**Background**
Golf-course greenkeepers find dry and diseased turf by walking, often too late. They need a self-flying quadcopter drone that maps a course in colour, near-infrared and thermal images on one charge. The maker is a small workshop in light plastics and sheet metal. It can't work carbon-fibre laminate, and has 4,000 euros for all tooling.

**Goals**
- Hover for 60 minutes in still air on a 21.6 V, 13 Ah battery, drawing 225 W at about 3,500 rpm, a speed that players tolerate.
- Take-off mass: 2,080 g.
- Carry three cameras that look straight down. No more than a fifth of the rotors' shaking may reach them.
- Take its position from satellites, report over the mobile network, and record on a card that comes out from outside.
- Recharge in place within 8 hours.
- Let course staff change a propeller or a motor without soldering.

**Constraints**
- 100 a year. Airframe and drives should cost no more than 1,200 euros each, without cameras and electronics.
- It rides assembled in a utility cart's bay, 950 x 950 x 300 mm.
- It lands on rough grass: at least 40 mm clear under the body, and no damage at 1.5 m/s.
- Outdoor use up to 35 °C, with dew and sprinkler spray. It isn't flown in rain.
- The motors stay off until armed. One pull by hand, without tools, must cut all power.
- Each camera is 25 x 25 x 12 mm, with a lens 14 mm across and 6.5 mm long. Two M2.5 threads lie on a diagonal, 9.5 mm from the lens axis each way. The three weigh 56 g.

## Design

## What an hour in the air demands

The battery holds 21.6 x 13 = 281 Wh, of which I count on 266 Wh. At 225 W that lasts 71 minutes. The pack weighs 940 g, 45% of the mass target, so everything else must be thin or hollow.

I size the lift for 2,385 g, because the pieces add up to more than the target (see the end). Each rotor then lifts 2.385 x 9.81 / 4 = 5.85 N in a hover. For gusts I want about twice that.

## Laying out rotors, frame and load

| Choice | Alternative | Why it loses |
|---|---|---|
| 350 mm propellers | 300 mm | Hover power rises to about 212 x 350/300 + 13 = 260 W: 61 minutes, with nothing left to land on |
| Motors 480 mm apart | 400 mm | The plate's corner would be 144 mm from the motor axis, under a disc of 175 mm radius |
| Fixed arms | Folding arms | The craft is 480 + 350 = 830 mm square and fits the bay, so hinges would add only mass and play |
| Two 1.21 mm plates, 19 mm apart | One 2.42 mm plate | About 1/200 of the bending stiffness for the same metal |
| 7075-T6 plates | 6061-T6 | A hard landing may stress them to 260 MPa, close to 6061's yield |
| Formed shells | Injection moulding | Two moulds of this size would exceed the tooling money |

Battery and cameras hang below the plates. The power board and speed controllers lie between the plates. Autopilot, computer and radios sit above, where the satellite antenna and daylight sensor see the sky through or on a plastic cover.

## Bringing lift into the plates

The arms are bought carbon tubes, cut and drilled by their supplier because the workshop can't do it, hexagonal, 19 mm across flats with a 0.9 mm wall. A round tube would touch the plates only along a line; the hexagon lies flat against both plates, and the motor saddle straddles its upper flanks.

Full thrust of 12 N acts 211 mm from the outer root screw: 2.5 N m. With the screw holes taken out, the tube's section modulus is about 218 mm³, so the stress is 12 MPa. Stiffness matters more than strength. The plates' middles are 20.2 mm apart and take the moment as a pair of 125 N forces in their own planes.

I estimate that the frame rings at 46 Hz and from 68 Hz up. Hover lies between, at 60 Hz.

Each arm tip also holds a leg, a 6.35 mm carbon tube. The feet stand over 500 mm apart, which steadies the craft on slopes.

## The drive at each corner

A 320 rpm/V outrunner drives the propeller without gears.

| Per rotor | Needed | Available |
|---|---|---|
| Hover torque | 0.115 N m | 0.12 N m rated |
| Peak torque | 0.25 N m | 60/(2π x 320) x 8.5 A = 0.25 N m |
| Speed at peak | 5,200 rpm | 320 x 21.6 = 6,900 rpm unloaded |

Two 4 x 9 x 4 mm ball bearings carry the shaft, and a clip below the lower one takes the upward thrust. An aluminium disc under the motor spreads heat before it reaches the printed saddle.

Propellers screw on against their way of turning. Two hubs have right-hand studs and two left-hand, so drive torque tightens them and a propeller can't go on the wrong motor.

## Steady cameras under a heavy battery

A printed cradle holds the battery between three walls; straps close the fourth side. The camera tray hangs from the cradle's floor on four hollow silicone balls of 0.25 N/mm. With 80 g on them it swings at √(1,000/0.08)/2π = 18 Hz. At 60 Hz about a tenth of the shaking gets through.

The cradle's end walls are its weak place, because a landing bends them across the printed layers. Buttresses thicken their feet.

## Air in, spray out

Louvres in the nose band take in air. Their slots rise 4 mm and are only 2.8 mm high, so drops run back out. A 25 mm fan blows air up onto the computer. Air leaves through the tail band and round the camera tray. The cover stands on foam, and the boards are varnished.

## Pieces and processes

At 100 a year, printing, forming and cutting need almost no tooling. ASA stands sunlight.

| Pieces | Material | Process and what it asks |
|---|---|---|
| Upper and lower plate | 7075-T6 | Laser-cut; edges that cables or hands meet are chamfered; anodised |
| Bands, clips, key grip, card bezel | ASA | Printed; 1.4 mm band walls with ribs |
| Rails, lugs, root inserts | ASA | Printed on their flanges |
| Arm tips, motor seats, cradle, camera tray | ASA | Printed; layers laid along the main load where possible |
| Cover; pod | PC; ASA | Vacuum-formed; 7° draft on sides, 3° on ends |
| Hubs | 6061-T6 | Turned, drilled; the anticlockwise pair anodised black |
| Heat discs; shield plate | 6061-T6; 5052-H32 | Laser-cut |
| Diffuser | Acrylic | Turned, polished |
| Gasket, trim, pads | Foam | Laser-cut |
| Power and carrier board | FR4 | Four layers, varnished |

Cover and pod share one rim, so one rail and one lug design serve both. One arm tip design serves four corners. It is green at the nose and black at the tail, to show heading.

Motors, controllers, propellers, tubes, battery, cameras, autopilot, computer and radios are bought.

## Wires that unplug

Three wires run inside each arm to a socket in its flank, where the motor plugs in. Each pin-out of the boards' signal sockets has a plug of its own, so none of these leads fits a socket with a different pin-out. Grommets line the cable slots in the plates.

The main current passes a pull-out key at the nose with a 40 A fuse; the peak is about 35 A. An arming button and a charging jack sit in the tail.

## Building and opening it

1. Bond tips and root inserts into the arms, with the wires inside. Add legs and motors.
2. Put power board, controllers and bands on the lower plate. Slide in and plug in the arms.
3. Close with the upper plate. Add lugs, clips, carrier board and all rails but one.
4. Hang cradle and cameras, and slide in the battery from the side. Screw on the last rail.
5. Fit pod, cover, hubs and propellers. The key goes in last.

Changing the battery means removing the pod's twelve screws and one rail. I accept that because it charges in place.

## Against the brief

| Target | Verdict |
|---|---|
| 60 minutes at 225 W | To be tested. I expect 71 minutes to empty; a harsher estimate of 327 W gives less than 50. A thrust test must settle it; above 266 W, mass must come off or the propellers must grow |
| About 3,500 rpm | To be tested. I expect 3,500 x √(5.85/5.6) = 3,580 rpm |
| 2,080 g | **Missed.** Rotors 228, arms 412, battery and cradle 1,000, frame 300, shells 110, electronics 200, cameras 85: 2,335 g, and about 2,385 g with wires. The battery is fixed, so 305 of the other 1,445 g would have to go, a fifth. Will the buyer accept 2,385 g, plus what a stronger cradle adds, if the thrust test still shows 60 minutes? |
| Three cameras looking down, a fifth of the shaking | They fit: 25 mm cases at 38 mm spacing, 14 mm lenses in 14.5 mm holes; about a tenth by calculation, to be tested |
| Satellite position, mobile link, outside card | Card met: it is 32 mm long and goes in 25 mm from the bezel's face, so 7 mm stands out to grip. Satellite receiver and LTE modem are aboard; their reception under the cover is to be tested |
| Recharge in 8 hours | Met: 13 Ah / 3 A = 4.3 hours, plus the final taper |
| Propeller or motor without soldering | Met: a propeller unscrews; a motor has four screws, two more for its hub, and a plug. Spare motors must be supplied with that plug on |
| 950 x 950 x 300 mm | Met: 830 x 830 x 226 mm |
| 40 mm clearance | Met: 49.8 mm under the pod |
| 1.5 m/s landing | **Missed** by the cradle, and to be tested once that is stronger. Plates about 260 of 500 MPa; cradle about 13 of 15 MPa across its layers, the thinnest margin. Its end walls and buttresses must be thickened until a landing asks at most half of those 15 MPa; how thick has to be worked out, because a stiffer wall also draws more of the bending, and it adds some grams |
| 35 °C, dew and spray | To be tested. Processor near 77 °C by estimate; camera window and card slot are open, so rain stays forbidden. Spray can enter there too: the slot needs a flap, which isn't in the model yet, and a spray test must include the cameras' plugs |
| Arming and power cut | The key lies between the battery and every load, so one pull cuts them all; its force, and the button's hold on the motors, are to be tested. With the rotors turning, a hand must pass between nose propellers 480 - 350 = 130 mm apart, so a longer handle has to be designed before release |
| 100 a year, 4,000 euros of tooling, 1,200 euros each | Not costed. Shared parts, formed shells and stock tubes serve these, but tooling and unit cost must be added up before release |

Two more risks remain. The frame's upper modes begin only 14% above hover speed, and the rotors pass them in a climb. Hover torque also uses nearly all of the motors' lasting rating; both would gain from a lighter craft. Whatever the buyer decides on mass, an hour's hover at 35 °C must show that the motors don't overheat, and a slow climb that the frame doesn't shake hard.

## A weak cradle and 305 g too many

The model that follows still has the thinner cradle, the short key handle, the open card slot and the full excess mass. The cradle holds up release: if a wall cracks in a landing, the battery could come loose over players on the next flight. The mass eats into the motors' small margin, so the buyer must answer before the first batch is built.

design.py (build123d, millimetres) builds the pieces and their assembly, and ends with product, the parts list, where each made piece names the folder of its shop programs. Its other words: bodies: what moves as one, the first standing still; joins: how the copies of a body hold; joints: a tree, each at 0 in the pose drawn; cables: drawn only; order: each copy with the way it comes from, and how far; show: about six seconds of the product at work; yearly: how many are made in a year; spec: the ratings, loads, sizes and flows of such a product; drives: what moves each axis; balances: it walks, flies, swims or balances. Part 1 of 3:

FILE: design.py
"""Turf-mapping quadcopter: four direct-drive rotors on hexagonal arms, three cameras in a pod."""

import functools
import math

from build123d import *


UP = (Align.CENTER, Align.CENTER, Align.MIN)
DOWN = (Align.CENTER, Align.CENTER, Align.MAX)
FLIP = Rot(180, 0, 0)
SIDES = (1, -1)
M2_CLEAR, M25_CLEAR, M3_CLEAR = 2.4, 2.7, 3.4
INSERT_D, INSERT_L = 4, 4

# Rotor axes. X runs toward the green arm tips (the nose); an arm's own X runs outward from its motor.
MOTOR_PITCH = 480
QUADRANTS = [(1, -1), (1, 1), (-1, 1), (-1, -1)]
ROTOR_HANDS = (1, -1, 1, -1)  # 1 turns anticlockwise seen from above
BLADE_HEADINGS = (183, 37, 140, -26)
ARM_ANGLE, ARM_Z = 49, 161

# Arm, root and tip
ARM_AF, ARM_WALL, ARM_ROOT, ARM_END = 19, 0.9, -250, 16
ROOT_BOLTS = (-211, -241)
GLUE_GAP = 0.2
ARM_BORE = ARM_AF - 2 * (ARM_WALL + GLUE_GAP)  # across the flats of what slides into an arm
TONGUE_W, ARM_POST_D, ARM_POST_L, ROOT_COLLAR_L, ROOT_FLANGE_T = 9.4, 5, 17, 4, 1.2
LEAD_X, LEAD_SLOT, LEAD_TILT = -34, (17, 7.6), 30
LEAD_SOCKET_SUNK, MR30_L, FORK_WALL = 1.7, 9, 1.2  # the motor's socket lies under the slot
TIP_AF, TIP_END, TIP_NOSE_W, TIP_SHOULDER = 20, 26, 12, 22.5
TIP_PLUG_L, TIP_TONGUE_END, TIP_CORE = 14, -17.5, (15, 6)
LEG_X, LEG_D, LEG_WALL, LEG_SOCKET = 20.5, 6.35, 1, 18.4
FOOT_D, FOOT_SOLE_D, FOOT_H, FOOT_FLOOR, FOOT_BORE = 8.4, 13, 15, 2.4, 5.9
LEG_L = ARM_Z - TIP_AF / 2 + LEG_SOCKET - FOOT_FLOOR
SEAT_D, SEAT_BOTTOM, SEAT_SCREW_Z, SEAT_INSIDE = 37, 2, 5, 7
DISC_D, DISC_T, DISC_RELIEF = 31.6, 1.9, 8

# Motor, measured up from its foot
MOTOR_Z = ARM_AF / 2 + DISC_T
MOTOR_D, MOTOR_H, MOTOR_BASE_H, MOTOR_CIRCLE = 48, 18.5, 5, 25
RING_Z, RING_H, RING_WALL = 5.5, 9.5, 1.2
STATOR_D, STATOR_Z, STATOR_H, SLOTS, POLES, AIR_GAP = 41, 6.5, 7, 18, 24, 0.3
SHAFT_D, BEARING_D, BEARING_W, BEARING_ZS, TUBE_D = 4, 9, 4, (1.6, 9.5), 12
CLIP_GROOVE, CLIP_T = 3.2, 0.6
LEAD_HEADING, LEAD_NOTCH_H, SLEEVE_D, SLEEVE_BORE, SLEEVE_BEND = 120, 3, 9.5, 8.4, 7.5
GROMMET_LIP = 1

# Propeller, measured up from the motor's bell
PROP_D, BOSS_D, BOSS_BOTTOM, BOSS_TOP, BOSS_WAIST, HUB_FLANGE_D = 350, 27, 2, 22, 14, 23
BOSS_SLOT_W, BOSS_SLOT_H, BOSS_NOTCH_R = 3.5, 11, 7
HUB_D, HUB_H, HUB_SEAT_DEPTH, STUD_D, STUD_THREAD, STUD_TOP, STUD_CHAMFER = 20, 6, 5, 6, 9.5, 19.5, 0.7  # an M6 stud
PROP_SCREW_PITCH, PROP_HOLE = 12, 3.2
PROP_DRAFT, BLADE_EDGE, BLADE_RISE = 1, 0.7, 2
CAMBER = 0.06  # of the chord: 5.6 N at 3,500 rpm, 12 N at 5,200 rpm
BLADE = [  # radius, width ahead of the radial line, width behind it, pitch angle, thickness
    (8, 6, 7.5, 17, 4.2), (16, 6.5, 8.5, 21, 4.2), (25, 8, 11.5, 24, 3.8), (36, 10.5, 17.5, 24, 3.4),
    (52, 12.5, 24, 21, 3), (64, 12.5, 23.5, 18, 2.8), (80, 11.5, 20.5, 15, 2.5), (104, 10, 16.5, 11.5, 2.2),
    (127, 8.5, 12, 9.5, 1.9), (151, 6.5, 8, 8, 1.6), (166, 4.5, 4.5, 7, 1.3), (PROP_D / 2, 1.5, 2, 7, 1.1)]

# Centre plates and the green bands between them
PLATE_T = 1.21
EDGE_BREAK = 0.25
DECK_Z, ROOF_Z = ARM_Z - ARM_AF / 2, ARM_Z + ARM_AF / 2
KNEE = 39
PLATE_EDGE = [(101, 0), (110, 87), (103, 93), (KNEE, 66)]
BAND_T, BAND_Y, BAND_END, BAND_BOSS_D, BAND_GAP = 1.4, 65, (85.5, 75), 8, 0.3
BAND_FOOT_W, BAND_FOOT_T = 5.5, 1.6
PILOT_L, PILOT_HOLE = 2, 5.5  # a band's posts stand out through both plates into the rails and lugs
TAIL_BAND_X, TAIL_BAND_HALF, NOSE_BAND_X, NOSE_BAND_L = -107.5, 43, 95, 120
CLIP_Y, CLIP_W, CLIP_X, CLIP_LEG, CLIP_SEAT = 24, 7, 105.8, 1.5, 99.5
KEY_END, KEY_W, KEY_H = 107.5, 40, 16
TAB_L, TAB_W, TAB_T, TAB_LIP = 8, 22, 3, 1.5  # the key's pull tab
PANEL_THREAD, BUTTON_Y, JACK_Y = 8, 12.5, -12.5
NOSE_VENTS, TAIL_VENTS = (40, 16), (36.5, 9)  # middle and width of each louvre
VENT_Z, VENT_H, VENT_PITCH, VENT_RISE, VENT_MOUTH, VENT_COUNT = 2, 2.8, 4.2, 4, 0.8, 3

# Cover and pod share one rim; each is measured away from its plate
SHELL_TAIL, SHELL_NOSE, SHELL_HALF, SHELL_CORNER, KNEE_R, FACET_ANGLE = 99, 92.5, 62, 16, 40, 18.5
SIDE_DRAFT, END_DRAFT, SHELL_WALL, RIM_GAP = 7, 3, 1, 0.3
GASKET_T, GASKET_SQUEEZED, GASKET_OUT = 1, 0.7, 1.4
SKIRT_H, WALL_SCATTER = 12, 0.1  # a formed wall runs this much over its size
COVER = dict(shoulder=24, height=48, end_bow=12, end_round=40, side_round=30, top_knee=16)
POD = dict(shoulder=86, height=100.5, end_bow=6, end_round=11, side_round=11, top_knee=47)
SHELL_SCREW_Z, SIDE_SCREW_XS, END_SCREW_Y = 6, (-62, -26, 26, 62), 18
WINDOW_L, WINDOW_W, WINDOW_R, TRIM_W, TRIM_T = 136, 48, 18, 2, 4
CARD_X, CARD_Z, CARD_W, CARD_H, BEZEL_RIM, BEZEL_T, BEZEL_WALL, BEZEL_DEPTH = 61, 21, 30, 4.5, 2.5, 1, 1, 8
DOME_X, DOME_D, DOME_H, DOME_SPIGOT_D, DOME_SCREW_PITCH = 5, 22, 6, 16, 35
RAIL_T, RAIL_W, RAIL_WEB, RAIL_H, POST_W, POST_DEPTH, POST_H, LUG_W, LUG_BOLT = 1.6, 4, 2.2, 6, 8, 5, 10, 8, (6, 27)
SIDE_BOLT, EAR_D, EAR_T = (44, 52.5), 8.4, 3.2
NOSE_BOLT_X = SHELL_NOSE - SHELL_WALL - LUG_BOLT[0]
TAIL_BOLT_X = -SHELL_TAIL + SHELL_WALL + LUG_BOLT[0]
BAND_BOLTS = [(sx * SIDE_BOLT[0], sy * SIDE_BOLT[1]) for sx, sy in QUADRANTS] + [(x, s * LUG_BOLT[1]) for x in (NOSE_BOLT_X, TAIL_BOLT_X) for s in SIDES]

# Between the plates
CORNER_POST, MIDDLE_POST_Y, SPACER_AF = (68, 30), 31, 5
CORNER_POSTS = [(sx * CORNER_POST[0], sy * CORNER_POST[1]) for sx, sy in QUADRANTS]
MIDDLE_POSTS = [(0, s * MIDDLE_POST_Y) for s in SIDES]
BOARD_T, BOARD_R = 1.6, 3
POWER_TAIL, POWER_NOSE, POWER_HALF, POWER_LIFT = -44, 86, 20, 4
POWER_HOLES = [(x, s * 30.5 / 2) for x in (-39.5, 44, 44 + 30.5) for s in SIDES]  # the front four are the 30.5 mm M3 stack pattern
POWER_Z = DECK_Z + POWER_LIFT
POWER_TOP = POWER_Z + BOARD_T
XT60_W, XT60_H, XT60_L, XT60_PITCH, XT60_GRIP = 15.6, 8.2, 16, 7.2, 7.5  # Amass XT60
CUP_D, CUP_L = 4.3, 4.5  # its solder cups
XT30_W, XT30_H, XT30_L, XT30_PITCH, XT30_GRIP = 10.2, 5.2, 12, 5, 6  # Amass XT30
MR30_W, MR30_PITCH = 11.8, 3.5  # Amass MR30
JST = {  # side-entry sockets; "ends" is their width beyond the outer pins
    "GH": dict(pitch=1.25, ends=4.5, height=4.25, length=4.05, socket="SM{:02}B-GHS-TB", plug="GHR-{:02}V-S"),
    "SH": dict(pitch=1, ends=3, height=2.9, length=4.25, socket="SM{:02}B-SRSS-TB", plug="SHR-{:02}V-S")}
JST_GRIP, JST_FLOOR = 2, 0.8
LEAD_PLUGS = {  # series and ways: each pin-out has its own, so no lead fits where it would do harm; the 3.3 V leads are SH
    "fan": "GH2", "radio": "GH3", "left motors": "GH4", "right motors": "GH4", "colour": "GH5", "thermal": "GH5", "infrared": "GH5", "computer data": "GH5",
    "satellite": "GH6", "autopilot power": "GH7", "computer power": "GH8", "charger": "GH9", "arming": "SH3", "sun sensor": "SH4", "card": "SH6"}
BATTERY_SOCKET_X, KEY_SOCKET_X, ESC_SOCKET_X, RAIL_SOCKET_X, CHARGER_SOCKET_X = 67, 94, 9, 24.25, 56
ESC_X, ESC_Y, ESC_L, ESC_W, ESC_H = 20, 40.5, 30, 14, 7
SLOT_W, SIDE_SLOT, SIDE_SLOT_L, TAIL_SLOT_X, TAIL_SLOT_L = 10, (18, 46), 26, -83, 48

# Under the cover
CARRIER_L, CARRIER_W, CARRIER_LIFT = 146, 72, 7
CARRIER_Z = ROOF_Z + PLATE_T + CARRIER_LIFT
CARRIER_TOP = CARRIER_Z + BOARD_T
CUBE_W, CUBE_H, CUBE_HOLES, CUBE_FOOT = 38.4, 22, 30, 5
DF17_L, DF17_W, DF17_H, DF17_WAYS, DF17_PITCH = 24.5, 5.2, 4, 80, 0.5  # Hirose DF17 receptacle, stacked 5 high
FAN_AT, FAN_W, FAN_T, FAN_BORE, FAN_HOLES, CARRIER_VENT_D = (-49, 13.5), 25, 6, 22, 20, 20
FAN_SCREWS = [(FAN_AT[0] + s * FAN_HOLES / 2, FAN_AT[1] + s * FAN_HOLES / 2) for s in SIDES]
COMPUTER_X, COMPUTER_SIZE, COMPUTER_HOLES, COMPUTER_LIFT, COMPUTER_T = -45, (30, 65), (23, 58), 11, 1.2  # Raspberry Pi Zero
MODEM_X, MODEM_Y, MODEM_SIZE, MODEM_ROWS, MODEM_LIFT, MODEM_T, MODEM_EDGE = 44, 13.5, (32.9, 24.4), 22, 6, 1, 11.5  # through-hole XBee
MODEM_POST_X, MODEM_POST_H, MODEM_WASHER_D, MODEM_WASHER_T = 14.5, MODEM_LIFT + MODEM_T, 8, 0.8  # a DIN 9021 washer on each post laps its modem's edge
SHIELD_LIFT, SHIELD_T, GNSS_Y, RECEIVER_Y = 10, 0.76, 8, -17
SHIELD_Z = CARRIER_TOP + COMPUTER_LIFT + COMPUTER_T + SHIELD_LIFT
COMPUTER_POSTS = [(COMPUTER_X + sx * COMPUTER_HOLES[0] / 2, sy * COMPUTER_HOLES[1] / 2) for sx, sy in QUADRANTS]
MODEM_POSTS = [(MODEM_X + MODEM_POST_X, s * MODEM_Y) for s in SIDES]
CUBE_SCREWS = [(sx * CUBE_HOLES / 2, sy * CUBE_HOLES / 2) for sx, sy in QUADRANTS]
NEAR_PORT, FAR_PORT, TAIL_PORT_PITCH = 10.5, 23, 12.5
CARRIER_PORTS = {  # x and y of each socket's mouth, and the way it faces
    "autopilot power": (FAR_PORT, CARRIER_W / 2, 90), "computer power": (-FAR_PORT, -CARRIER_W / 2, -90),
    "left motors": (NEAR_PORT, CARRIER_W / 2, 90), "right motors": (-NEAR_PORT, -CARRIER_W / 2, -90),
    "sun sensor": (-NEAR_PORT, CARRIER_W / 2, 90), "satellite": (-FAR_PORT, CARRIER_W / 2, 90),
    "radio": (NEAR_PORT, -CARRIER_W / 2, -90), "card": (CARRIER_L / 2, 0, 0),
    "computer data": (COMPUTER_X, -CARRIER_W / 2, -90), "fan": (COMPUTER_X, CARRIER_W / 2, 90),
    **{name: (-CARRIER_L / 2, (k - 1.5) * TAIL_PORT_PITCH, 180) for k, name in enumerate(("infrared", "thermal", "colour", "arming"))}}
POWER_PORTS = {"autopilot power": (RAIL_SOCKET_X, POWER_HALF, 90), "computer power": (-RAIL_SOCKET_X, -POWER_HALF, -90), "charger": (CHARGER_SOCKET_X, POWER_HALF, 90)}

# In the pod
PACK_L, PACK_W, PACK_H, PACK_LEAD_Z = 108, 75, 60, 12  # three staggered rows of four 21700 cells
BOOT_END, BOOT_SIZE, PACK_LEAD_Y, PACK_LEAD_TURN_X = 50, (10, 8, 13), -42.5, 71
CRADLE_H, CRADLE_T, CRADLE_WALL, CRADLE_PLAY, CRADLE_LIP, CRADLE_EAR_T, CRADLE_WINDOW, PAD_T, PAD_W = 66, 2, 1.6, 0.4, 3.4, 3, 24, 1, 8
BUTTRESS_T, BUTTRESS_H, BUTTRESS_COVE = 5, 25, 2
CRADLE_Z = DECK_Z - PLATE_T - CRADLE_H
CRADLE_END, CRADLE_HALF = (size / 2 + CRADLE_PLAY + CRADLE_WALL for size in (PACK_L, PACK_W))
PACK_Z, PAD_Y = CRADLE_Z + PAD_T + PACK_H / 2, PACK_W / 2 - PAD_W
STRAP_X, STRAP_W, STRAP_T = 30, 16, 1.2
DAMPER, DAMPER_D, DAMPER_H, DAMPER_WALL, DAMPER_NECK, DAMPER_HEAD_D, DAMPER_HEAD_T = (65, 16), 14, 9, 0.4, 7, 8.6, 1.2
DAMPERS = [(sx * DAMPER[0], sy * DAMPER[1]) for sx, sy in QUADRANTS]
TRAY_Z, TRAY_L, TRAY_W, TRAY_T, TRAY_R = 57, 146, 56, 1.6, 12
TRAY_POST_H = CRADLE_Z - CRADLE_T - DAMPER_H - TRAY_Z
CAMERA_PITCH, CAMERA_W, CAMERA_H, CAMERA_HOLES, LENS_D, LENS_L = 38, 25, 12, 19, 14, 6.5
CAMERAS = {"colour": (CAMERA_PITCH, 6), "thermal": (0, 0), "infrared": (-CAMERA_PITCH, -6)}  # x of the lens, y of the lead
CAMERA_SCREWS = [(x + s * CAMERA_HOLES / 2, s * CAMERA_HOLES / 2) for x, _ in CAMERAS.values() for s in SIDES]


def tan(degrees):
    return math.tan(math.radians(degrees))


def polar(radius, degrees):
    return radius * math.cos(math.radians(degrees)), radius * math.sin(math.radians(degrees))


def jst(kind):
    """The ways and sizes of a JST socket such as "GH5", and the names that it and its plug are sold by."""
    series, ways = JST[kind[:2]], int(kind[2:])
    return {**series, "ways": ways, "width": (ways - 1) * series["pitch"] + series["ends"], "socket": series["socket"].format(ways), "plug": series["plug"].format(ways)}


def bends(corners, radius):
    """(point, direction) along a line through the corners, with the start, middle and end of an arc at each."""
    corners = [Vector(c) for c in corners]
    ways = [(b - a).normalized() for a, b in zip(corners, corners[1:])]
    path = [(corners[0], ways[0])]
    for corner, before, after in zip(corners[1:], ways, ways[1:]):
        half = math.acos(before.dot(after)) / 2
        reach, bulge = radius * math.tan(half), radius / math.cos(half) - radius
        path += [(corner - before * reach, before), (corner + (after - before).normalized() * bulge, (before + after).normalized()), (corner + after * reach, after)]
    return path + [(corners[-1], ways[-1])]


# Places that several pieces share
ARMS = [Pos(sx * MOTOR_PITCH / 2, sy * MOTOR_PITCH / 2, ARM_Z) * Rot(0, 0, sy * (ARM_ANGLE if sx > 0 else 180 - ARM_ANGLE)) for sx, sy in QUADRANTS]
MOTORS = [arm * Pos(0, 0, MOTOR_Z) for arm in ARMS]
ROTORS = [Pos(motor.position) * Rot(0, 0, heading) for motor, heading in zip(MOTORS, BLADE_HEADINGS)]
ARM_BOLTS = [tuple((arm * Pos(x, 0, 0)).position)[:2] for arm in ARMS for x in ROOT_BOLTS]
LEAD_FACE = Pos(LEAD_X, 0, 0) * Rot(LEAD_TILT - 90, 0, 0) * Pos(0, 0, ARM_AF / 2)
LEAD_PORT = LEAD_FACE * Pos(0, 0, -LEAD_SOCKET_SUNK)
LEAD_LOOP = [*[(*polar(radius, LEAD_HEADING), MOTOR_Z + LEAD_NOTCH_H - SLEEVE_D / 2) for radius in (20, 29)], (LEAD_FACE * Pos(0, 0, 13.5)).position]
COVER_AT, POD_AT = Pos(0, 0, ROOF_Z + PLATE_T), Pos(0, 0, DECK_Z - PLATE_T) * FLIP
SIDE_SLOTS = [Pos(s * SIDE_SLOT[0], s * SIDE_SLOT[1]) for s in SIDES]
TAIL_SLOT = Pos(TAIL_SLOT_X, 0) * Rot(0, 0, 90)


def on_side(x, z, side=1):
    """The spot on a shell's long wall at x and z, with Z pointing out of it and X level."""
    slope = tan(FACET_ANGLE) if abs(x) > KNEE else 0
    y = SHELL_HALF - tan(SIDE_DRAFT) * z - slope * (abs(x) - KNEE)
    out = Vector(math.copysign(slope, x), side, tan(SIDE_DRAFT))
    return Plane((x, side * y, z), x_dir=Vector(0, 0, 1).cross(out), z_dir=out).location


def on_end(y, z, end=1):
    """The same on its nose (1) or tail (-1)."""
    x = (SHELL_NOSE if end > 0 else SHELL_TAIL) - tan(END_DRAFT) * z
    return Plane((end * x, y, z), x_dir=(0, end, 0), z_dir=(end, 0, tan(END_DRAFT))).location


SHELL_SCREWS = [on_side(x, SHELL_SCREW_Z, s) for s in SIDES for x in SIDE_SCREW_XS] + [on_end(s * END_SCREW_Y, SHELL_SCREW_Z, e) for e in SIDES for s in SIDES]
CARD_WALL = on_side(CARD_X, CARD_Z, -1)
CARD_AT = Pos(CARD_WALL.position) * Rot(0, 0, FACET_ANGLE) * Rot(90, 0, 0)  # Z points level out of the card slot
DOME_SCREWS = [(DOME_X + s * DOME_SCREW_PITCH / 2, 0) for s in SIDES]


# ---------------------------------------------------------------- cover and pod

def shell_outline(z, tail, nose, half, knee, corner):
    """A shell's plan at z: straight flanks, four facets and square ends."""
    side = [(nose, half - tan(FACET_ANGLE) * (nose - knee)), (knee, half), (-knee, half), (-tail, half - tan(FACET_ANGLE) * (tail - knee))]
    with BuildSketch(Plane.XY.offset(z)) as plan:
        Polygon(*side, *[(x, -y) for x, y in reversed(side)], align=None)
        fillet([v for v in plan.vertices() if abs(abs(v.X) - knee) < 0.01], KNEE_R)
        fillet([v for v in plan.vertices() if v.X > nose - 0.01 or v.X < 0.01 - tail], corner)
    return plan.sketch


def drafted_outline(z, wall, end_in=0, side_in=0, knee_in=0, corner_in=0):
    end = wall + tan(END_DRAFT) * z + end_in
    side = wall / math.cos(math.radians(SIDE_DRAFT)) + tan(SIDE_DRAFT) * z + side_in
    knee = KNEE - wall * tan(FACET_ANGLE / 2) - knee_in
    return shell_outline(z, SHELL_TAIL - end, SHELL_NOSE - end, SHELL_HALF - side, knee, SHELL_CORNER - wall - corner_in)


@functools.cache
def skirt(start, end, wall):
    """The drafted part of a shell, as a solid."""
    with BuildPart() as body:
        loft([drafted_outline(start, wall), drafted_outline(end, wall)], ruled=True)
    return body.part


@functools.cache
def shell_body(shoulder, height, end_bow, end_round, side_round, top_knee, wall=0, start=RIM_GAP):
    """A flat skirt, a waist whose ends bow in, and an elliptical shoulder; with a wall, the room inside it."""
    steps = round((shoulder - SKIRT_H) / 8)
    rows = [(SKIRT_H + (shoulder - SKIRT_H) * k / steps, 0) for k in range(steps)]
    arc = [polar(1, angle) for angle in range(0, 85, 12)]
    rows += [(shoulder + (height - wall - shoulder) * up / arc[-1][1], 1 - across) for across, up in arc]
    sections = []
    for z, turned in rows:
        bow = ((z - SKIRT_H) / (height - wall - SKIRT_H)) ** 2.5
        sections.append(drafted_outline(z, wall, end_bow * bow + (end_round - wall) * turned, (side_round - wall) * turned, (KNEE - top_knee) * turned, 4 * turned))
    with BuildPart() as body:
        loft(sections)
        add(skirt(start, SKIRT_H, wall))
    return body.part


def make_cover():
    with BuildPart() as cover:
        add(shell_body(**COVER, start=GASKET_SQUEEZED))
        add(shell_body(**COVER, wall=SHELL_WALL, start=0), mode=Mode.SUBTRACT)
        with Locations(*SHELL_SCREWS, *[(x, y, COVER["height"]) for x, y in DOME_SCREWS]):
            Cylinder(M3_CLEAR / 2, 6, mode=Mode.SUBTRACT)
        with Locations((DOME_X, 0, COVER["height"])):
            Cylinder(DOME_SPIGOT_D / 2 + GLUE_GAP, 6, mode=Mode.SUBTRACT)
        with BuildSketch(CARD_AT):
            SlotOverall(CARD_W + 2 * (BEZEL_WALL + GLUE_GAP), CARD_H + 2 * (BEZEL_WALL + GLUE_GAP))
        extrude(amount=3, both=True, mode=Mode.SUBTRACT)
    return cover.part


def make_cover_gasket():
    """Stuck on the upper plate."""
    with BuildPart() as gasket:
        with BuildSketch():
            add(drafted_outline(0, -GASKET_OUT))
            add(drafted_outline(0, SHELL_WALL - 0.1), mode=Mode.SUBTRACT)
        extrude(amount=GASKET_T)
    return gasket.part


def make_pod():
    with BuildPart() as pod:
        add(shell_body(**POD))
        add(shell_body(**POD, wall=SHELL_WALL, start=0), mode=Mode.SUBTRACT)
        with Locations(*SHELL_SCREWS):
            Cylinder(M3_CLEAR / 2, 6, mode=Mode.SUBTRACT)
        with BuildSketch(Plane.XY.offset(POD["height"])):
            RectangleRounded(WINDOW_L, WINDOW_W, WINDOW_R)
        extrude(amount=3, both=True, mode=Mode.SUBTRACT)
    return pod.part


def make_window_trim():
    """A light baffle and a bump stop under the camera tray; cooling air leaves through the gap between them."""
    with BuildPart() as trim:
        with BuildSketch():
            RectangleRounded(WINDOW_L + 2 * TRIM_W, WINDOW_W + 2 * TRIM_W, WINDOW_R + TRIM_W)
            RectangleRounded(WINDOW_L - 1, WINDOW_W - 1, WINDOW_R - 0.5, mode=Mode.SUBTRACT)
        extrude(amount=TRIM_T)
    return trim.part


def make_card_bezel():
    """A rim that lies on the cover's wall, with a level tunnel for the card reader behind it."""
    level = CARD_WALL.inverse() * CARD_AT
    with BuildPart() as bezel:
        with BuildSketch():
            SlotOverall(CARD_W + 2 * BEZEL_RIM, CARD_H + 2 * BEZEL_RIM)
        extrude(amount=BEZEL_T)
        with BuildSketch(level * Pos(0, 0, 0.5)):
            SlotOverall(CARD_W + 2 * BEZEL_WALL, CARD_H + 2 * BEZEL_WALL)
        extrude(amount=-BEZEL_DEPTH)
        with BuildSketch(level):
            SlotOverall(CARD_W, CARD_H)
        extrude(amount=BEZEL_DEPTH + 1, both=True, mode=Mode.SUBTRACT)
    return bezel.part


DOME_RIM, DOME_SPIGOT_H = 1, 0.7


def make_diffuser():
    """The opal dome over the sun sensor."""
    with BuildPart() as dome:
        with BuildSketch(Plane.XZ):
            with BuildLine():
                Polyline((0, DOME_H), (0, -DOME_SPIGOT_H), (DOME_SPIGOT_D / 2, -DOME_SPIGOT_H), (DOME_SPIGOT_D / 2, 0), (DOME_D / 2, 0), (DOME_D / 2, DOME_RIM))
                TangentArc((0, DOME_H), (DOME_D / 2, DOME_RIM), tangent=(1, 0))
            make_face()
        revolve(axis=Axis.Z)
    return dome.part


def ear_holes(bolts):
    """The screw holes of a rail or lug, each with a seat that finds the end of a band's post."""
    depth = PILOT_L - PLATE_T + BAND_GAP
    with BuildPart() as holes:
        with Locations(*bolts):
            Cylinder(M3_CLEAR / 2, EAR_T, align=UP)
            Cylinder(PILOT_HOLE / 2, depth, align=UP)
        with Locations(*[(*at, depth) for at in bolts]):
            Cone(PILOT_HOLE / 2, M3_CLEAR / 2, (PILOT_HOLE - M3_CLEAR) / 2, align=UP)
    return holes.part


def make_shell_rail():
    """Takes four screws of a shell's long wall; two serve the cover and two the pod. Inside"""
    spots, bolts = [on_side(x, SHELL_SCREW_Z) for x in SIDE_SCREW_XS], [(s * SIDE_BOLT[0], SIDE_BOLT[1]) for s in SIDES]
    with BuildPart() as rail:
        for width, height in ((RAIL_W, RAIL_T), (RAIL_WEB, RAIL_H)):
            with BuildSketch():
                add(drafted_outline(0, 0))
                add(drafted_outline(0, SHELL_WALL + width), mode=Mode.SUBTRACT)
                with Locations((0, SHELL_HALF)):
                    Rectangle(2 * SIDE_SCREW_XS[-1] + 3, SHELL_HALF, mode=Mode.INTERSECT)
            extrude(amount=height)
        with BuildSketch(), Locations(*bolts):
            Circle(EAR_D / 2)
            Rectangle(EAR_D, 7, align=(Align.CENTER, Align.MIN))
        extrude(amount=EAR_T)
        for x, spot in zip(SIDE_SCREW_XS, spots):
            with Locations(Pos(x, spot.position.Y) * Rot(0, 0, -math.copysign(FACET_ANGLE, x) if abs(x) > KNEE else 0)):
                Box(POST_W, 2 * (SHELL_WALL + POST_DEPTH), POST_H, align=UP)
        add(skirt(0, POST_H + 1, SHELL_WALL), mode=Mode.INTERSECT)
        with Locations(*spots):
            Cylinder(INSERT_D / 2, 8, align=DOWN, mode=Mode.SUBTRACT)
        add(ear_holes(bolts), mode=Mode.SUBTRACT)
    return rail.part


def make_shell_lug():
    """Takes two screws of a shell's end wall, which stands at x = 0. Inside"""
    bolts = [(-LUG_BOLT[0], s * LUG_BOLT[1]) for s in SIDES]
    with BuildPart() as lug:
        with BuildSketch():
            Rectangle(LUG_W, 2 * LUG_BOLT[1], align=(Align.MAX, Align.CENTER))
        extrude(amount=RAIL_T)
        with BuildSketch(), Locations(*bolts):
            Circle(EAR_D / 2)
            Rectangle(LUG_BOLT[0] - 1, EAR_D, align=(Align.MIN, Align.CENTER))
        extrude(amount=EAR_T)
        add(ear_holes(bolts), mode=Mode.SUBTRACT)
        with Locations(*[(0, s * END_SCREW_Y) for s in SIDES]):
            Box(POST_DEPTH + 0.3, POST_W, POST_H, align=(Align.MAX, Align.CENTER, Align.MIN))
        split(bisect_by=Plane((0, 0, 0), z_dir=(1, 0, tan(END_DRAFT))), keep=Keep.BOTTOM)
        with Locations(*[Pos(SHELL_WALL - SHELL_NOSE, 0) * on_end(s * END_SCREW_Y, SHELL_SCREW_Z) for s in SIDES]):
            Cylinder(INSERT_D / 2, 8, align=DOWN, mode=Mode.SUBTRACT)
    return lug.part


# ---------------------------------------------------------------- centre frame

def plate_blank():
    """The outline and the bolt holes that both plates have."""
    quarter = PLATE_EDGE + [(-x, y) for x, y in reversed(PLATE_EDGE)]
    with BuildSketch() as blank:
        Polygon(*quarter, *[(x, -y) for x, y in reversed(quarter[1:-1])], align=None)
        fillet([v for v in blank.vertices() if abs(v.Y) > PLATE_EDGE[-1][1] + 1], 2)
        fillet([v for v in blank.vertices() if abs(v.Y) < 1 or abs(abs(v.X) - KNEE) < 0.01], 10)
        with Locations(*ARM_BOLTS, *CORNER_POSTS, *MIDDLE_POSTS):
            Circle(M3_CLEAR / 2, mode=Mode.SUBTRACT)
        with Locations(*BAND_BOLTS):
            Circle(PILOT_HOLE / 2, mode=Mode.SUBTRACT)
        with Locations(TAIL_SLOT):
            SlotOverall(TAIL_SLOT_L, SLOT_W, mode=Mode.SUBTRACT)
    return blank.sketch


def broken_wires(face):
    """The edges of a plate's face that a hand, lead or grommet meets: all but the screw holes."""
    return [wire for wire in (*face.inner_wires(), face.outer_wire()) if wire.length > math.pi * SLOT_W]


def plate_edges(plate):
    return [edge for face in plate.faces().filter_by(Plane.XY) for wire in broken_wires(face) for edge in wire.edges()]


# The frame rings at 46 Hz and from 68 Hz up, on either side of the hover's 58 Hz; a landing at 1.5 m/s puts about 260 MPa on the plates, of 500.
def make_upper_plate():
    with BuildPart() as plate:
        with BuildSketch():
            add(plate_blank())
            with Locations(*SIDE_SLOTS):
                SlotOverall(SIDE_SLOT_L, SLOT_W, mode=Mode.SUBTRACT)
            with Locations(FAN_AT):
                Circle(FAN_BORE / 2, mode=Mode.SUBTRACT)
            with Locations(*FAN_SCREWS):
                Circle(M3_CLEAR / 2, mode=Mode.SUBTRACT)
            with Locations((34, 0)):  # the cooling air's way back
                RectangleRounded(58, 56, 10, mode=Mode.SUBTRACT)
            with Locations((-14, 0)):  # a lightening window
                RectangleRounded(20, 52, 8, mode=Mode.SUBTRACT)
        extrude(amount=PLATE_T)
        chamfer(plate_edges(plate), EDGE_BREAK)
    return plate.part


def make_lower_plate():
    with BuildPart() as plate:
        with BuildSketch():
            add(plate_blank())
            with Locations(*POWER_HOLES):
                Circle(M3_CLEAR / 2, mode=Mode.SUBTRACT)
            with Locations((BATTERY_SOCKET_X, 0)):
                RectangleRounded(XT60_H + 3, XT60_W + 3, 3.5, mode=Mode.SUBTRACT)
            with Locations((2, 0)):  # lightening windows
                RectangleRounded(70, 48, 10, mode=Mode.SUBTRACT)
            with Locations((-59, 0)):
                RectangleRounded(24, 44, 8, mode=Mode.SUBTRACT)
        extrude(amount=PLATE_T)
        chamfer(plate_edges(plate), EDGE_BREAK)
    return plate.part


def arm_rooms():
    """The four arms with a gap round them, as the bands meet them."""
    with BuildPart() as rooms:
        for arm in ARMS:
            with BuildSketch(Pos(0, 0, -DECK_Z) * arm * Plane.YZ.offset(ARM_ROOT).location):
                RegularPolygon(ARM_AF / 2 + BAND_GAP, 6, major_radius=False)
            extrude(amount=70)
    return rooms.part


def louvres(x, inward, middle, width):
    """Two blocks behind a band's face at x, and their slots, which climb by more than their height: drops run back out."""
    with BuildPart() as blocks:
        with Locations(*[(x + inward * BAND_FOOT_W / 2, s * middle) for s in SIDES]):
            Box(BAND_FOOT_W, width + 2 * BAND_T, ARM_AF, align=UP)
    with BuildPart() as slots:
        for s in SIDES:
            with BuildSketch(Plane.XZ.offset(s * middle)), Locations(*[(x, VENT_Z + k * VENT_PITCH) for k in range(VENT_COUNT)]):
                sill = [(inward * u, z) for u, z in ((0, 0), (VENT_MOUTH, 0), (BAND_FOOT_W - VENT_MOUTH, VENT_RISE), (BAND_FOOT_W, VENT_RISE))]
                outline = sill + [(u, z + VENT_H) for u, z in reversed(sill)]
                Polygon(*outline[::inward], align=None)
            extrude(amount=width / 2, both=True)
    return blocks.part, slots.part


def make_side_band():
    face = [(-BAND_END[0], BAND_END[1]), (-KNEE, BAND_Y), (KNEE, BAND_Y), BAND_END]
    with BuildPart() as band:
        with BuildSketch():
            Polygon(*[(x, y - BAND_T) for x, y in face], *reversed(face), align=None)
            with Locations(*[(s * SIDE_BOLT[0], SIDE_BOLT[1]) for s in SIDES]):
                Rectangle(BAND_T, BAND_Y - SIDE_BOLT[1], align=(Align.CENTER, Align.MIN))
                Circle(BAND_BOSS_D / 2)
                Circle(ARM_POST_D / 2 + GLUE_GAP, mode=Mode.SUBTRACT)
        extrude(amount=ARM_AF)
        with BuildSketch():  # a stiffening foot
            Polygon(*[(x, y - BAND_FOOT_W) for x, y in face], *reversed(face), align=None)
        extrude(amount=BAND_FOOT_T)
        add(arm_rooms(), mode=Mode.SUBTRACT)
    return band.part


def make_tail_band():
    """The bar that stands proud of the plates at the tail; it holds the arming button and the charging jack, and lets warm air out."""
    wing, bolts = 15, [(TAIL_BOLT_X, s * LUG_BOLT[1]) for s in SIDES]
    blocks, slots = louvres(TAIL_BAND_X, 1, *TAIL_VENTS)
    with BuildPart() as band:
        with BuildSketch():
            with Locations(Pos(TAIL_BAND_X + wing / 2, 0) * Rot(0, 0, 90)):
                Trapezoid(2 * (TAIL_BAND_HALF + wing), wing, 45)
        extrude(amount=ARM_AF)
        with BuildSketch(Plane.XY.offset(BAND_T)):
            with Locations(Pos(TAIL_BAND_X + BAND_T + wing / 2, 0) * Rot(0, 0, 90)):
                Trapezoid(2 * (TAIL_BAND_HALF + wing - 0.6), wing, 45)
        extrude(amount=ARM_AF - 2 * BAND_T, mode=Mode.SUBTRACT)
        with Locations((TAIL_BAND_X + 8, 0)):
            Box(wing, 2 * TAIL_BAND_HALF, ARM_AF, align=(Align.MIN, Align.CENTER, Align.MIN), mode=Mode.SUBTRACT)
        with BuildSketch():
            with Locations(*bolts):
                Circle(BAND_BOSS_D / 2)
                Polygon((0, -3.5), (0, 3.5), (-3, 3.5), (-6.5, 0.7), (TAIL_BAND_X - TAIL_BOLT_X, 0.7), (TAIL_BAND_X - TAIL_BOLT_X, -0.7), (-6.5, -0.7), (-3, -3.5), align=None)
                Circle(ARM_POST_D / 2 + GLUE_GAP, mode=Mode.SUBTRACT)
        extrude(amount=ARM_AF)
        with Locations(*[Pos(TAIL_BAND_X, y, ARM_AF / 2) * Rot(0, 90, 0) for y in (BUTTON_Y, JACK_Y)]):
            Cylinder(PANEL_THREAD / 2 + 0.2, 6, mode=Mode.SUBTRACT)
        add(blocks)
        add(slots, mode=Mode.SUBTRACT)
        add(arm_rooms(), mode=Mode.SUBTRACT)
    return band.part


CLIP_PILOT = 1.7  # for a 2.2 mm thread-forming screw
KEY_Z = POWER_TOP + XT60_H / 2


def make_nose_band():
    """Lets the power key through, and takes in cooling air beside the clips."""
    blocks, slots = louvres(NOSE_BAND_X, -1, *NOSE_VENTS)
    with BuildPart() as band:
        with BuildSketch():
            with Locations((NOSE_BAND_X, 0)):
                Rectangle(BAND_T, NOSE_BAND_L, align=(Align.MAX, Align.CENTER))
            with Locations(*[(NOSE_BAND_X, s * (CLIP_Y + 1)) for s in SIDES]):
                Rectangle(NOSE_BAND_X - NOSE_BOLT_X - 1.5, CLIP_W, align=(Align.MAX, Align.CENTER))
            with Locations(*[(NOSE_BOLT_X, s * LUG_BOLT[1]) for s in SIDES]):
                Circle(BAND_BOSS_D / 2)
                Circle(ARM_POST_D / 2 + GLUE_GAP, mode=Mode.SUBTRACT)
        extrude(amount=ARM_AF)
        with Locations(*[(NOSE_BAND_X, 0, z) for z in (0, ARM_AF - BAND_FOOT_T)]):  # ribs past the opening and the vents
            Box(BAND_FOOT_W, NOSE_BAND_L, BAND_FOOT_T, align=(Align.MAX, Align.CENTER, Align.MIN))
        with Locations((NOSE_BAND_X, 0, KEY_Z - DECK_Z - PILOT_L / 2)):  # deep enough to pass the socket with the posts lifted
            Box(6, XT60_W + 1.2, XT60_H + 1.2 + PILOT_L, mode=Mode.SUBTRACT)
        with Locations(*[Pos(NOSE_BAND_X, s * CLIP_Y, ARM_AF / 2) * Rot(0, 90, 0) for s in SIDES]):
            Cylinder(CLIP_PILOT / 2, 6, align=DOWN, mode=Mode.SUBTRACT)
        add(blocks)
        add(slots, mode=Mode.SUBTRACT)
        add(arm_rooms(), mode=Mode.SUBTRACT)
    return band.part


def make_nose_clip():
    """Hooks over the edges of both plates, and guides the power key."""
    jaw = ARM_AF / 2 + PLATE_T + BAND_GAP
    with BuildPart() as clip:
        with BuildSketch(Plane.XZ):
            with Locations((NOSE_BAND_X, 0)):
                Rectangle(CLIP_X - NOSE_BAND_X, 2 * (jaw + CLIP_LEG), align=(Align.MIN, Align.CENTER))
            with Locations(*[(CLIP_X - CLIP_LEG, s * (jaw + 4) / 2) for s in SIDES]):
                Rectangle(12, jaw - 4, align=(Align.MAX, Align.CENTER), mode=Mode.SUBTRACT)
        extrude(amount=CLIP_W / 2, both=True)
        with Locations(Pos(CLIP_SEAT, 0) * Rot(0, 90, 0)):
            Cylinder(M2_CLEAR / 2, 12, mode=Mode.SUBTRACT)
            Cylinder(2.3, 8, align=UP, mode=Mode.SUBTRACT)
    return clip.part


FUSE_L, FUSE_W = 12.1, 4.5  # Littelfuse 456


def make_key_grip():
    """The handle of the fused plug that switches the battery on."""
    with BuildPart() as grip:
        with BuildSketch(Plane.YZ.offset(NOSE_BAND_X + 0.5)):
            RectangleRounded(KEY_W, KEY_H, 3)
        extrude(amount=KEY_END - NOSE_BAND_X - 0.5)
        chamfer(grip.edges().group_by(Axis.X)[-1], 0.8)
        with BuildSketch(Plane.YZ.offset(KEY_SOCKET_X + XT60_GRIP)):
            Rectangle(XT60_W + 2 * GLUE_GAP, XT60_H + 2 * GLUE_GAP)
        extrude(amount=-XT60_GRIP, mode=Mode.SUBTRACT)
        with BuildSketch(Plane.YZ.offset(KEY_SOCKET_X + XT60_GRIP + CUP_L + GLUE_GAP)):  # the fuse lies across the plug's two solder cups
            with Locations((0, (FUSE_W - CUP_D / 2) / 2)):
                Rectangle(FUSE_L + 1, FUSE_W + CUP_D / 2 + 1)
        extrude(amount=-XT60_GRIP - CUP_L, mode=Mode.SUBTRACT)
        with BuildSketch(Plane.XZ), Locations((KEY_END, 0)):
            edge = [(0, TAB_T / 2), (TAB_L - 2 * TAB_LIP, TAB_T / 2), (TAB_L - TAB_LIP, TAB_T / 2 + TAB_LIP), (TAB_L, TAB_T / 2 + TAB_LIP)]
            Polygon(*[(x, -z) for x, z in edge], *reversed(edge), align=None)
        extrude(amount=TAB_W / 2, both=True)
        with BuildSketch(Plane.YZ.offset(KEY_END - 1.6)):
            with GridLocations(28, 0, 2, 1):
                RectangleRounded(9, KEY_H - 3, 1.5)
        extrude(amount=-12, mode=Mode.SUBTRACT)
    return grip.part


# ---------------------------------------------------------------- arms and legs

def make_arm():
    """Stock carbon tube, which its supplier cuts and drills."""
    with BuildPart() as arm:
        with BuildSketch(Plane.YZ.offset(ARM_ROOT)):
            RegularPolygon(ARM_AF / 2, 6, major_radius=False)
            RegularPolygon(ARM_AF / 2 - ARM_WALL, 6, major_radius=False, mode=Mode.SUBTRACT)
        extrude(amount=ARM_END - ARM_ROOT)
        with Locations(*[(x, 0) for x in (*ROOT_BOLTS, -MOTOR_CIRCLE / 2, MOTOR_CIRCLE / 2)]):
            Cylinder(M3_CLEAR / 2, ARM_AF, mode=Mode.SUBTRACT)
        with BuildSketch(LEAD_FACE):
            SlotOverall(*LEAD_SLOT)
        extrude(amount=2, both=True, mode=Mode.SUBTRACT)
    return arm.part


def make_root_insert():
    """Bonded into the arm up to its flange. Its two posts take the bolts' load. The wires are laid in through a slit in its collar, which keeps them off the tube's edge."""
    pitch, half = ROOT_BOLTS[0] - ROOT_BOLTS[1], sum(ROOT_BOLTS) / 2 - ARM_ROOT
    with BuildPart() as insert:
        for across, length in ((ARM_BORE, ROOT_COLLAR_L), (ARM_AF - 0.6, -ROOT_FLANGE_T)):
            with BuildSketch(Plane.YZ.offset(-half)):
                RegularPolygon(across / 2, 6, major_radius=False)
                RegularPolygon(ARM_BORE / 2 - 1, 6, major_radius=False, mode=Mode.SUBTRACT)
                Rectangle(2 * ARM_AF, 2, mode=Mode.SUBTRACT)
            extrude(amount=length)
        with BuildSketch():
            with Locations((-half - ROOT_FLANGE_T, 0)):
                Rectangle(ROOT_FLANGE_T + half + pitch / 2 + 6, TONGUE_W, align=(Align.MIN, Align.CENTER))
            SlotOverall(pitch - 10, TONGUE_W - 3, mode=Mode.SUBTRACT)
            with GridLocations(pitch, 0, 2, 1):
                Circle(ARM_POST_D / 2 + GLUE_GAP, mode=Mode.SUBTRACT)
        extrude(amount=ARM_BORE / 2, both=True)
        chamfer(insert.edges().group_by(Axis.X)[-1], 0.8)
    return insert.part


def make_arm_tip():
    """Bonded into the arm. It takes the leg, the two sleeves that carry the motor screws through the tube, and in a fork the motor's socket."""
    fork_end, fork_w, fork_h = -MR30_W / 2 - FORK_WALL, XT30_H + 2 * GLUE_GAP, MR30_L + FORK_WALL
    with BuildPart() as tip:
        with BuildSketch(Plane.YZ.offset(ARM_END)):
            RegularPolygon(TIP_AF / 2, 6, major_radius=False)
        extrude(amount=TIP_END - ARM_END)
        with BuildSketch():
            Polygon((ARM_END, -11.6), (TIP_SHOULDER, -11.6), (TIP_END, -TIP_NOSE_W / 2), (TIP_END, TIP_NOSE_W / 2), (TIP_SHOULDER, 11.6), (ARM_END, 11.6), align=None)
        extrude(amount=TIP_AF, both=True, mode=Mode.INTERSECT)
        with BuildSketch(Plane.YZ.offset(ARM_END)):
            RegularPolygon(ARM_BORE / 2, 6, major_radius=False)
        extrude(amount=-TIP_PLUG_L)
        with BuildSketch(Plane.YZ.offset(ARM_END - TIP_PLUG_L)):
            Rectangle(TONGUE_W, ARM_BORE)
        extrude(amount=TIP_TONGUE_END - ARM_END + TIP_PLUG_L)
        chamfer(tip.edges().group_by(Axis.X)[0], 0.8)
        with Locations(LEAD_PORT * Pos(fork_end, 0)):
            inward = (Align.MIN, Align.CENTER, Align.MAX)
            Box(TIP_TONGUE_END + 1 - LEAD_X - fork_end, fork_w + 2 * FORK_WALL, fork_h, align=inward)
            Box(MR30_W + FORK_WALL + GLUE_GAP, fork_w, MR30_L, align=inward, mode=Mode.SUBTRACT)
            Box(MR30_W + FORK_WALL, fork_w - 2 * FORK_WALL, fork_h, align=inward, mode=Mode.SUBTRACT)
        with GridLocations(MOTOR_CIRCLE, 0, 2, 1):
            Cylinder(ARM_POST_D / 2 + GLUE_GAP, ARM_AF, mode=Mode.SUBTRACT)
        with BuildSketch():  # cored between the sleeves
            SlotOverall(*TIP_CORE)
        extrude(amount=ARM_AF / 2, both=True, mode=Mode.SUBTRACT)
        with Locations((LEG_X, 0, -TIP_AF / 2)):
            Cylinder(LEG_D / 2 + GLUE_GAP, LEG_SOCKET, align=UP, mode=Mode.SUBTRACT)
    return tip.part


def make_leg():
    with BuildPart() as leg:
        with BuildSketch():
            Circle(LEG_D / 2)
            Circle(LEG_D / 2 - LEG_WALL, mode=Mode.SUBTRACT)
        extrude(amount=LEG_L)
    return leg.part


FOOT_RIM, FOOT_FLARE = 1.5, 4.5


def make_foot():
    with BuildPart() as foot:
        with BuildSketch(Plane.XZ):
            with BuildLine():
                Polyline((FOOT_D / 2 + 0.2, FOOT_FLARE), (FOOT_D / 2, FOOT_H), (FOOT_BORE / 2, FOOT_H), (FOOT_BORE / 2, FOOT_FLOOR), (0, FOOT_FLOOR), (0, 0), (FOOT_SOLE_D / 2, 0), (FOOT_SOLE_D / 2, FOOT_RIM))
                RadiusArc((FOOT_SOLE_D / 2, FOOT_RIM), (FOOT_D / 2 + 0.2, FOOT_FLARE), 4)
            make_face()
        revolve(axis=Axis.Z)
    return foot.part


def make_motor_seat():
    """Half of the round saddle on the arm's upper flanks, with a rim round the heat disc."""
    with BuildPart() as seat:
        with Locations((0, 0, SEAT_BOTTOM)):
            Cylinder(SEAT_D / 2, MOTOR_Z - 0.3 - SEAT_BOTTOM, align=UP)
        chamfer(seat.edges().sort_by(Axis.Z)[0], 1.5)
        with Locations((0, 0, ARM_AF / 2)):
            Cylinder(DISC_D / 2 + 0.2, DISC_T, align=UP, mode=Mode.SUBTRACT)
        with BuildSketch(Plane.YZ):
            RegularPolygon(ARM_AF / 2 + BAND_GAP, 6, major_radius=False)
        extrude(amount=SEAT_D, both=True, mode=Mode.SUBTRACT)
        with Locations((0, SEAT_INSIDE)):
            Box(2 * ARM_END - 1, SEAT_D, SEAT_D, align=(Align.CENTER, Align.MIN, Align.CENTER), mode=Mode.INTERSECT)
        with Locations((0, MOTOR_CIRCLE / 2 - 2, SEAT_SCREW_Z)):  # room for the screw's head
            Box(6.4, 10.4, SEAT_SCREW_Z, align=DOWN, mode=Mode.SUBTRACT)
        with Locations((0, MOTOR_CIRCLE / 2)):
            Cylinder(M3_CLEAR / 2, ARM_AF, align=UP, mode=Mode.SUBTRACT)
    return seat.part


def make_heat_disc():
    with BuildPart() as disc:
        with BuildSketch():
            Circle(DISC_D / 2)
            Circle(DISC_RELIEF / 2, mode=Mode.SUBTRACT)
            with PolarLocations(MOTOR_CIRCLE / 2, 4):  # four M3 on a 25 mm circle, the motor's foot
                Circle(PROP_HOLE / 2, mode=Mode.SUBTRACT)
        extrude(amount=DISC_T)
    return disc.part


# ---------------------------------------------------------------- motor, bought

def make_motor_base():
    with BuildPart() as base:
        with BuildSketch(Plane.XZ):
            Polygon((0, 0), (22.5, 0), (22.5, 2.6), (MOTOR_D / 2, 2.6), (MOTOR_D / 2, MOTOR_BASE_H), (21, MOTOR_BASE_H), (21, 1.2), (TUBE_D / 2 + 1, 1.2),
                    (TUBE_D / 2 + 1, STATOR_Z), (TUBE_D / 2, STATOR_Z), (TUBE_D / 2, STATOR_Z + STATOR_H), (0, STATOR_Z + STATOR_H), align=None)
        revolve(axis=Axis.Z)
        with Locations((0, 0, 0.4)), PolarLocations(22.9, 6, start_angle=LEAD_HEADING + 30):  # tabs under the rim
            Box(1.6, 9, 2.2, align=UP)
        with Locations((0, 0, 1.6)), PolarLocations(21, 6, start_angle=LEAD_HEADING):  # air slots between them
            Box(4, 12, 1, align=UP, mode=Mode.SUBTRACT)
        with PolarLocations(MOTOR_CIRCLE / 2, 4):
            Cylinder(2.8, 4.5, align=UP)
            Cylinder(1.5, 4.5, align=UP, mode=Mode.SUBTRACT)
        with PolarLocations(21, 1, start_angle=LEAD_HEADING):  # the rim bridges the lead, and keeps it 2.5 below the rotor
            Box(8, SLEEVE_D, LEAD_NOTCH_H, align=UP, mode=Mode.SUBTRACT)
        Cylinder(BEARING_D / 2 - 0.6, MOTOR_H, align=UP, mode=Mode.SUBTRACT)
        Cylinder(BEARING_D / 2, BEARING_ZS[0] + BEARING_W, align=UP, mode=Mode.SUBTRACT)
        with Locations((0, 0, BEARING_ZS[1])):
            Cylinder(BEARING_D / 2, BEARING_W, align=UP, mode=Mode.SUBTRACT)
    return base.part


TOOTH_W, COIL_IN, COIL_OUT, COIL_RISE = 2.2, 11.8, 19, 1.7


def make_motor_stator():
    with BuildPart() as stator:
        with BuildSketch(Plane.XY.offset(STATOR_Z)):
            Circle(STATOR_D / 2)
            Circle(COIL_OUT + 0.3, mode=Mode.SUBTRACT)
            with PolarLocations(STATOR_D / 2, SLOTS, start_angle=180 / SLOTS):
                Rectangle(4, 1.6, mode=Mode.SUBTRACT)
            with PolarLocations((COIL_IN + COIL_OUT) / 2, SLOTS):
                Rectangle(COIL_OUT - COIL_IN + 1.4, TOOTH_W)
            Circle(COIL_IN - 0.3)
            Circle(TUBE_D / 2, mode=Mode.SUBTRACT)
        extrude(amount=STATOR_H)
    return stator.part

def make_motor_winding():
    middle = STATOR_Z + STATOR_H / 2
    with BuildPart() as coil:
        for radius, width in ((COIL_IN, 3.7), (COIL_OUT, 5.4)):
            with BuildSketch(Plane.YZ.offset(radius)), Locations((0, middle)):
                SlotOverall(STATOR_H + 2 * COIL_RISE, width, rotation=90)
        loft()
        with Locations((0, 0, middle)):
            Box(STATOR_D, TOOTH_W, STATOR_H, mode=Mode.SUBTRACT)
    with BuildPart() as winding:
        with PolarLocations(0, SLOTS):
            add(coil.part)
        with BuildSketch(Plane.XY.offset(STATOR_Z - 1.1)):  # the links from coil to coil
            Circle(COIL_IN + 1.5)
            Circle(COIL_IN + 0.7, mode=Mode.SUBTRACT)
        extrude(amount=0.8)
    return winding.part


def make_motor_magnet_ring():
    inside = STATOR_D / 2 + AIR_GAP
    with BuildPart() as ring:
        with BuildSketch(Plane.XY.offset(RING_Z)):
            Circle(MOTOR_D / 2)
            Circle(MOTOR_D / 2 - RING_WALL, mode=Mode.SUBTRACT)
        extrude(amount=RING_H)
        with BuildSketch(Plane.XY.offset(STATOR_Z)), PolarLocations(inside, POLES):
            Rectangle(MOTOR_D / 2 - RING_WALL - inside + 0.1, 4.2, align=(Align.MIN, Align.CENTER))
        extrude(amount=STATOR_H)
    return ring.part


def make_motor_bell():
    rim, boss = RING_Z + RING_H, STATOR_Z + STATOR_H
    with BuildPart() as bell:
        with BuildSketch(Plane.XZ):
            Polygon((SHAFT_D / 2, boss), (2.7, boss), (2.7, boss + 0.5), (8.5, boss + 0.5), (8.5, 16.8), (13, 16.8), (21.5, 15.7), (21.5, rim), (MOTOR_D / 2, rim),
                    (MOTOR_D / 2 - 1.5, 16.8), (13, MOTOR_H), (SHAFT_D / 2, MOTOR_H), align=None)
        revolve(axis=Axis.Z)
        with BuildSketch(Plane.XY.offset(rim)):  # six vents between thin spokes
            Circle(21.2)
            Circle(13.5, mode=Mode.SUBTRACT)
            with PolarLocations(17, 6):
                Rectangle(10, 2.2, mode=Mode.SUBTRACT)
        extrude(amount=4, mode=Mode.SUBTRACT)
        with GridLocations(PROP_SCREW_PITCH, 0, 2, 1):
            Cylinder(1.5, MOTOR_H, align=UP, mode=Mode.SUBTRACT)
    return bell.part


def make_motor_shaft():
    with BuildPart() as shaft:
        with Locations((0, 0, 0.3)):
            Cylinder(SHAFT_D / 2, MOTOR_H + 4, align=UP)
        chamfer(shaft.edges().sort_by(Axis.Z)[-1], 0.4)
        with BuildSketch(Plane.XY.offset(BEARING_ZS[0])):
            Circle(SHAFT_D / 2)
            Circle(CLIP_GROOVE / 2, mode=Mode.SUBTRACT)
        extrude(amount=-CLIP_T - 0.05, mode=Mode.SUBTRACT)
    return shaft.part


def tube(outside, inside, height):
    with BuildPart() as part:
        Cylinder(outside / 2, height, align=UP)
        Cylinder(inside / 2, height, align=UP, mode=Mode.SUBTRACT)
    return part.part


def make_bearing_outer_ring():
    return tube(BEARING_D, 5.7, BEARING_W)


def make_bearing_inner_ring():
    return tube(5.6, SHAFT_D, BEARING_W)


def make_shaft_clip():
    with BuildPart() as clip:
        add(tube(7, CLIP_GROOVE, CLIP_T))
        Box(4, 2.7, CLIP_T, align=(Align.MIN, Align.CENTER, Align.MIN), mode=Mode.SUBTRACT)
    return clip.part


def make_motor_sleeve():
    """The heat-shrunk loop that takes the three phase wires from the motor's foot to their plug in the arm's flank."""
    path = bends([*LEAD_LOOP, (LEAD_PORT * Pos(0, 0, XT30_GRIP)).position], SLEEVE_BEND)
    points = [point for point, _ in path]
    with BuildPart() as sleeve:
        with BuildLine():
            for k in range(0, len(points), 3):
                Line(*points[k:k + 2])
                if k + 3 < len(points):
                    ThreePointArc(*points[k + 1:k + 4])
        with BuildSketch(Plane(points[0], z_dir=path[0][1])):
            Circle(SLEEVE_D / 2)
            Circle(SLEEVE_BORE / 2, mode=Mode.SUBTRACT)
        sweep()
    return sleeve.part


def grommet(length, width, panel, flange=1.6):
    """A rubber grommet for a hole of that length and width in a panel that lies under z = 0."""
    with BuildPart() as part:
        for grow, top, depth, mode in ((0, 0, panel, Mode.ADD), (flange, GROMMET_LIP, GROMMET_LIP, Mode.ADD), (1.2, -panel, 0.7, Mode.ADD), (-1.8, 2, 6, Mode.SUBTRACT)):
            with BuildSketch(Plane.XY.offset(top)):
                SlotOverall(length + grow, width + grow)
            extrude(amount=-depth, mode=mode)
    return part.part


def make_arm_grommet():
    return grommet(*LEAD_SLOT, ARM_WALL, flange=3.2)


# ---------------------------------------------------------------- propellers, bought, and their hubs

def arch(share, width):
    """How far the mean line stands above the chord, at that share of the way across."""
    return 4 * CAMBER * width * share * (1 - share)


def blade_section(radius, ahead, behind, pitch, thickness, hand):
    """An undercambered aerofoil with blunt edges, sheared to its pitch."""
    middle, width = BOSS_WAIST + BLADE_RISE * (2 * radius / PROP_D) ** 2, ahead + behind

    def skin(side):
        stations = [(ahead - s * width, arch(s, width), full) for s, full in ((0, 0), (0.1, 0.68), (0.32, 1), (0.65, 0.68), (1, 0))]
        return [(hand * y, middle + tan(pitch) * y + rise + side * (BLADE_EDGE + full * (thickness - BLADE_EDGE)) / 2) for y, rise, full in stations]

    back, face = skin(1), skin(-1)
    with BuildSketch(Plane.YZ.offset(radius)) as section:
        with BuildLine():
            Spline(*back)
            Line(back[-1], face[-1])
            Spline(*reversed(face))
            Line(face[0], back[0])
        make_face()
    return section.sketch


@functools.cache
def blade(hand):
    with BuildPart() as part:
        loft([blade_section(*row, hand) for row in BLADE])
    return part.part


def propeller(hand):
    """Screws down on its hub's flange against its way of turning, so the drive tightens it and it fits no hub of the other hand."""
    with BuildPart() as prop:
        with BuildSketch(Plane.XY.offset(BOSS_WAIST)):
            Circle(BOSS_D / 2)
            with PolarLocations(BOSS_D / 2 - 0.9, 2, start_angle=70):  # grip ribs
                Circle(1.6)
            with PolarLocations(BOSS_D / 2 - 0.9, 2, start_angle=110):
                Circle(1.6)
        extrude(amount=BOSS_WAIST - BOSS_BOTTOM, taper=PROP_DRAFT)
        mirror(about=Plane.XY.offset(BOSS_WAIST))
        split(bisect_by=Plane.XY.offset(BOSS_TOP), keep=Keep.BOTTOM)
        fillet(prop.edges().group_by(Axis.Z)[-1], 1)
        with PolarLocations(0, 2):
            add(blade(hand))
        with Locations((0, 0, BOSS_TOP - 2)), PolarLocations(BOSS_D / 2, 2, start_angle=90):  # a slot between each pair of ribs
            Box(3, BOSS_SLOT_W, BOSS_SLOT_H, align=DOWN, mode=Mode.SUBTRACT)
        with BuildSketch(Plane.XZ), Locations((0, BOSS_BOTTOM + 1.5 - BOSS_NOTCH_R)):  # and a notch in the rim below it
            Circle(BOSS_NOTCH_R)
        extrude(amount=BOSS_D, both=True, mode=Mode.SUBTRACT)
        Cylinder(HUB_D / 2 + 0.1, STUD_THREAD, align=UP, mode=Mode.SUBTRACT)
        Cylinder(STUD_D / 2, STUD_TOP + 1, align=UP, mode=Mode.SUBTRACT)
    return prop.part


def make_propeller_ccw():
    return propeller(1)


def make_propeller_cw():
    return propeller(-1)


def propeller_hub():
    """Sits on the motor's 4 mm shaft and its two M3 holes, 12 mm apart. Its M6 stud is right-handed on an anticlockwise rotor, left-handed on a clockwise one."""
    with BuildPart() as hub:
        with BuildSketch(Plane.XZ):
            Polygon((0, 0), (HUB_FLANGE_D / 2, 0), (HUB_FLANGE_D / 2, BOSS_BOTTOM), (HUB_D / 2, BOSS_BOTTOM), (HUB_D / 2, HUB_H - 0.4), (HUB_D / 2 - 0.4, HUB_H), (STUD_D / 2, HUB_H),
                    (STUD_D / 2, STUD_TOP - STUD_CHAMFER), (STUD_D / 2 - STUD_CHAMFER, STUD_TOP), (0, STUD_TOP), align=None)
        revolve(axis=Axis.Z)
        Cylinder(SHAFT_D / 2 + 0.015, HUB_SEAT_DEPTH, align=UP, mode=Mode.SUBTRACT)
        with GridLocations(PROP_SCREW_PITCH, 0, 2, 1):
            Cylinder(PROP_HOLE / 2, HUB_H, align=UP, mode=Mode.SUBTRACT)
    return hub.part


def make_propeller_hub_ccw():
    return propeller_hub()


def make_propeller_hub_cw():
    return propeller_hub()


# ---------------------------------------------------------------- battery and cameras

def make_battery_pack():
    """Closed on all sides. Its lead leaves toward the nose through a boot on the cradle's open side, so it slides out with the pack."""
    with BuildPart() as pack:
        Box(PACK_L, PACK_W, PACK_H)
        fillet(pack.edges(), 3)
        with Locations((BOOT_END, -PACK_W / 2, PACK_LEAD_Z - PACK_H / 2)):
            Box(*BOOT_SIZE, align=(Align.MAX, Align.MAX, Align.CENTER))
    return pack.part
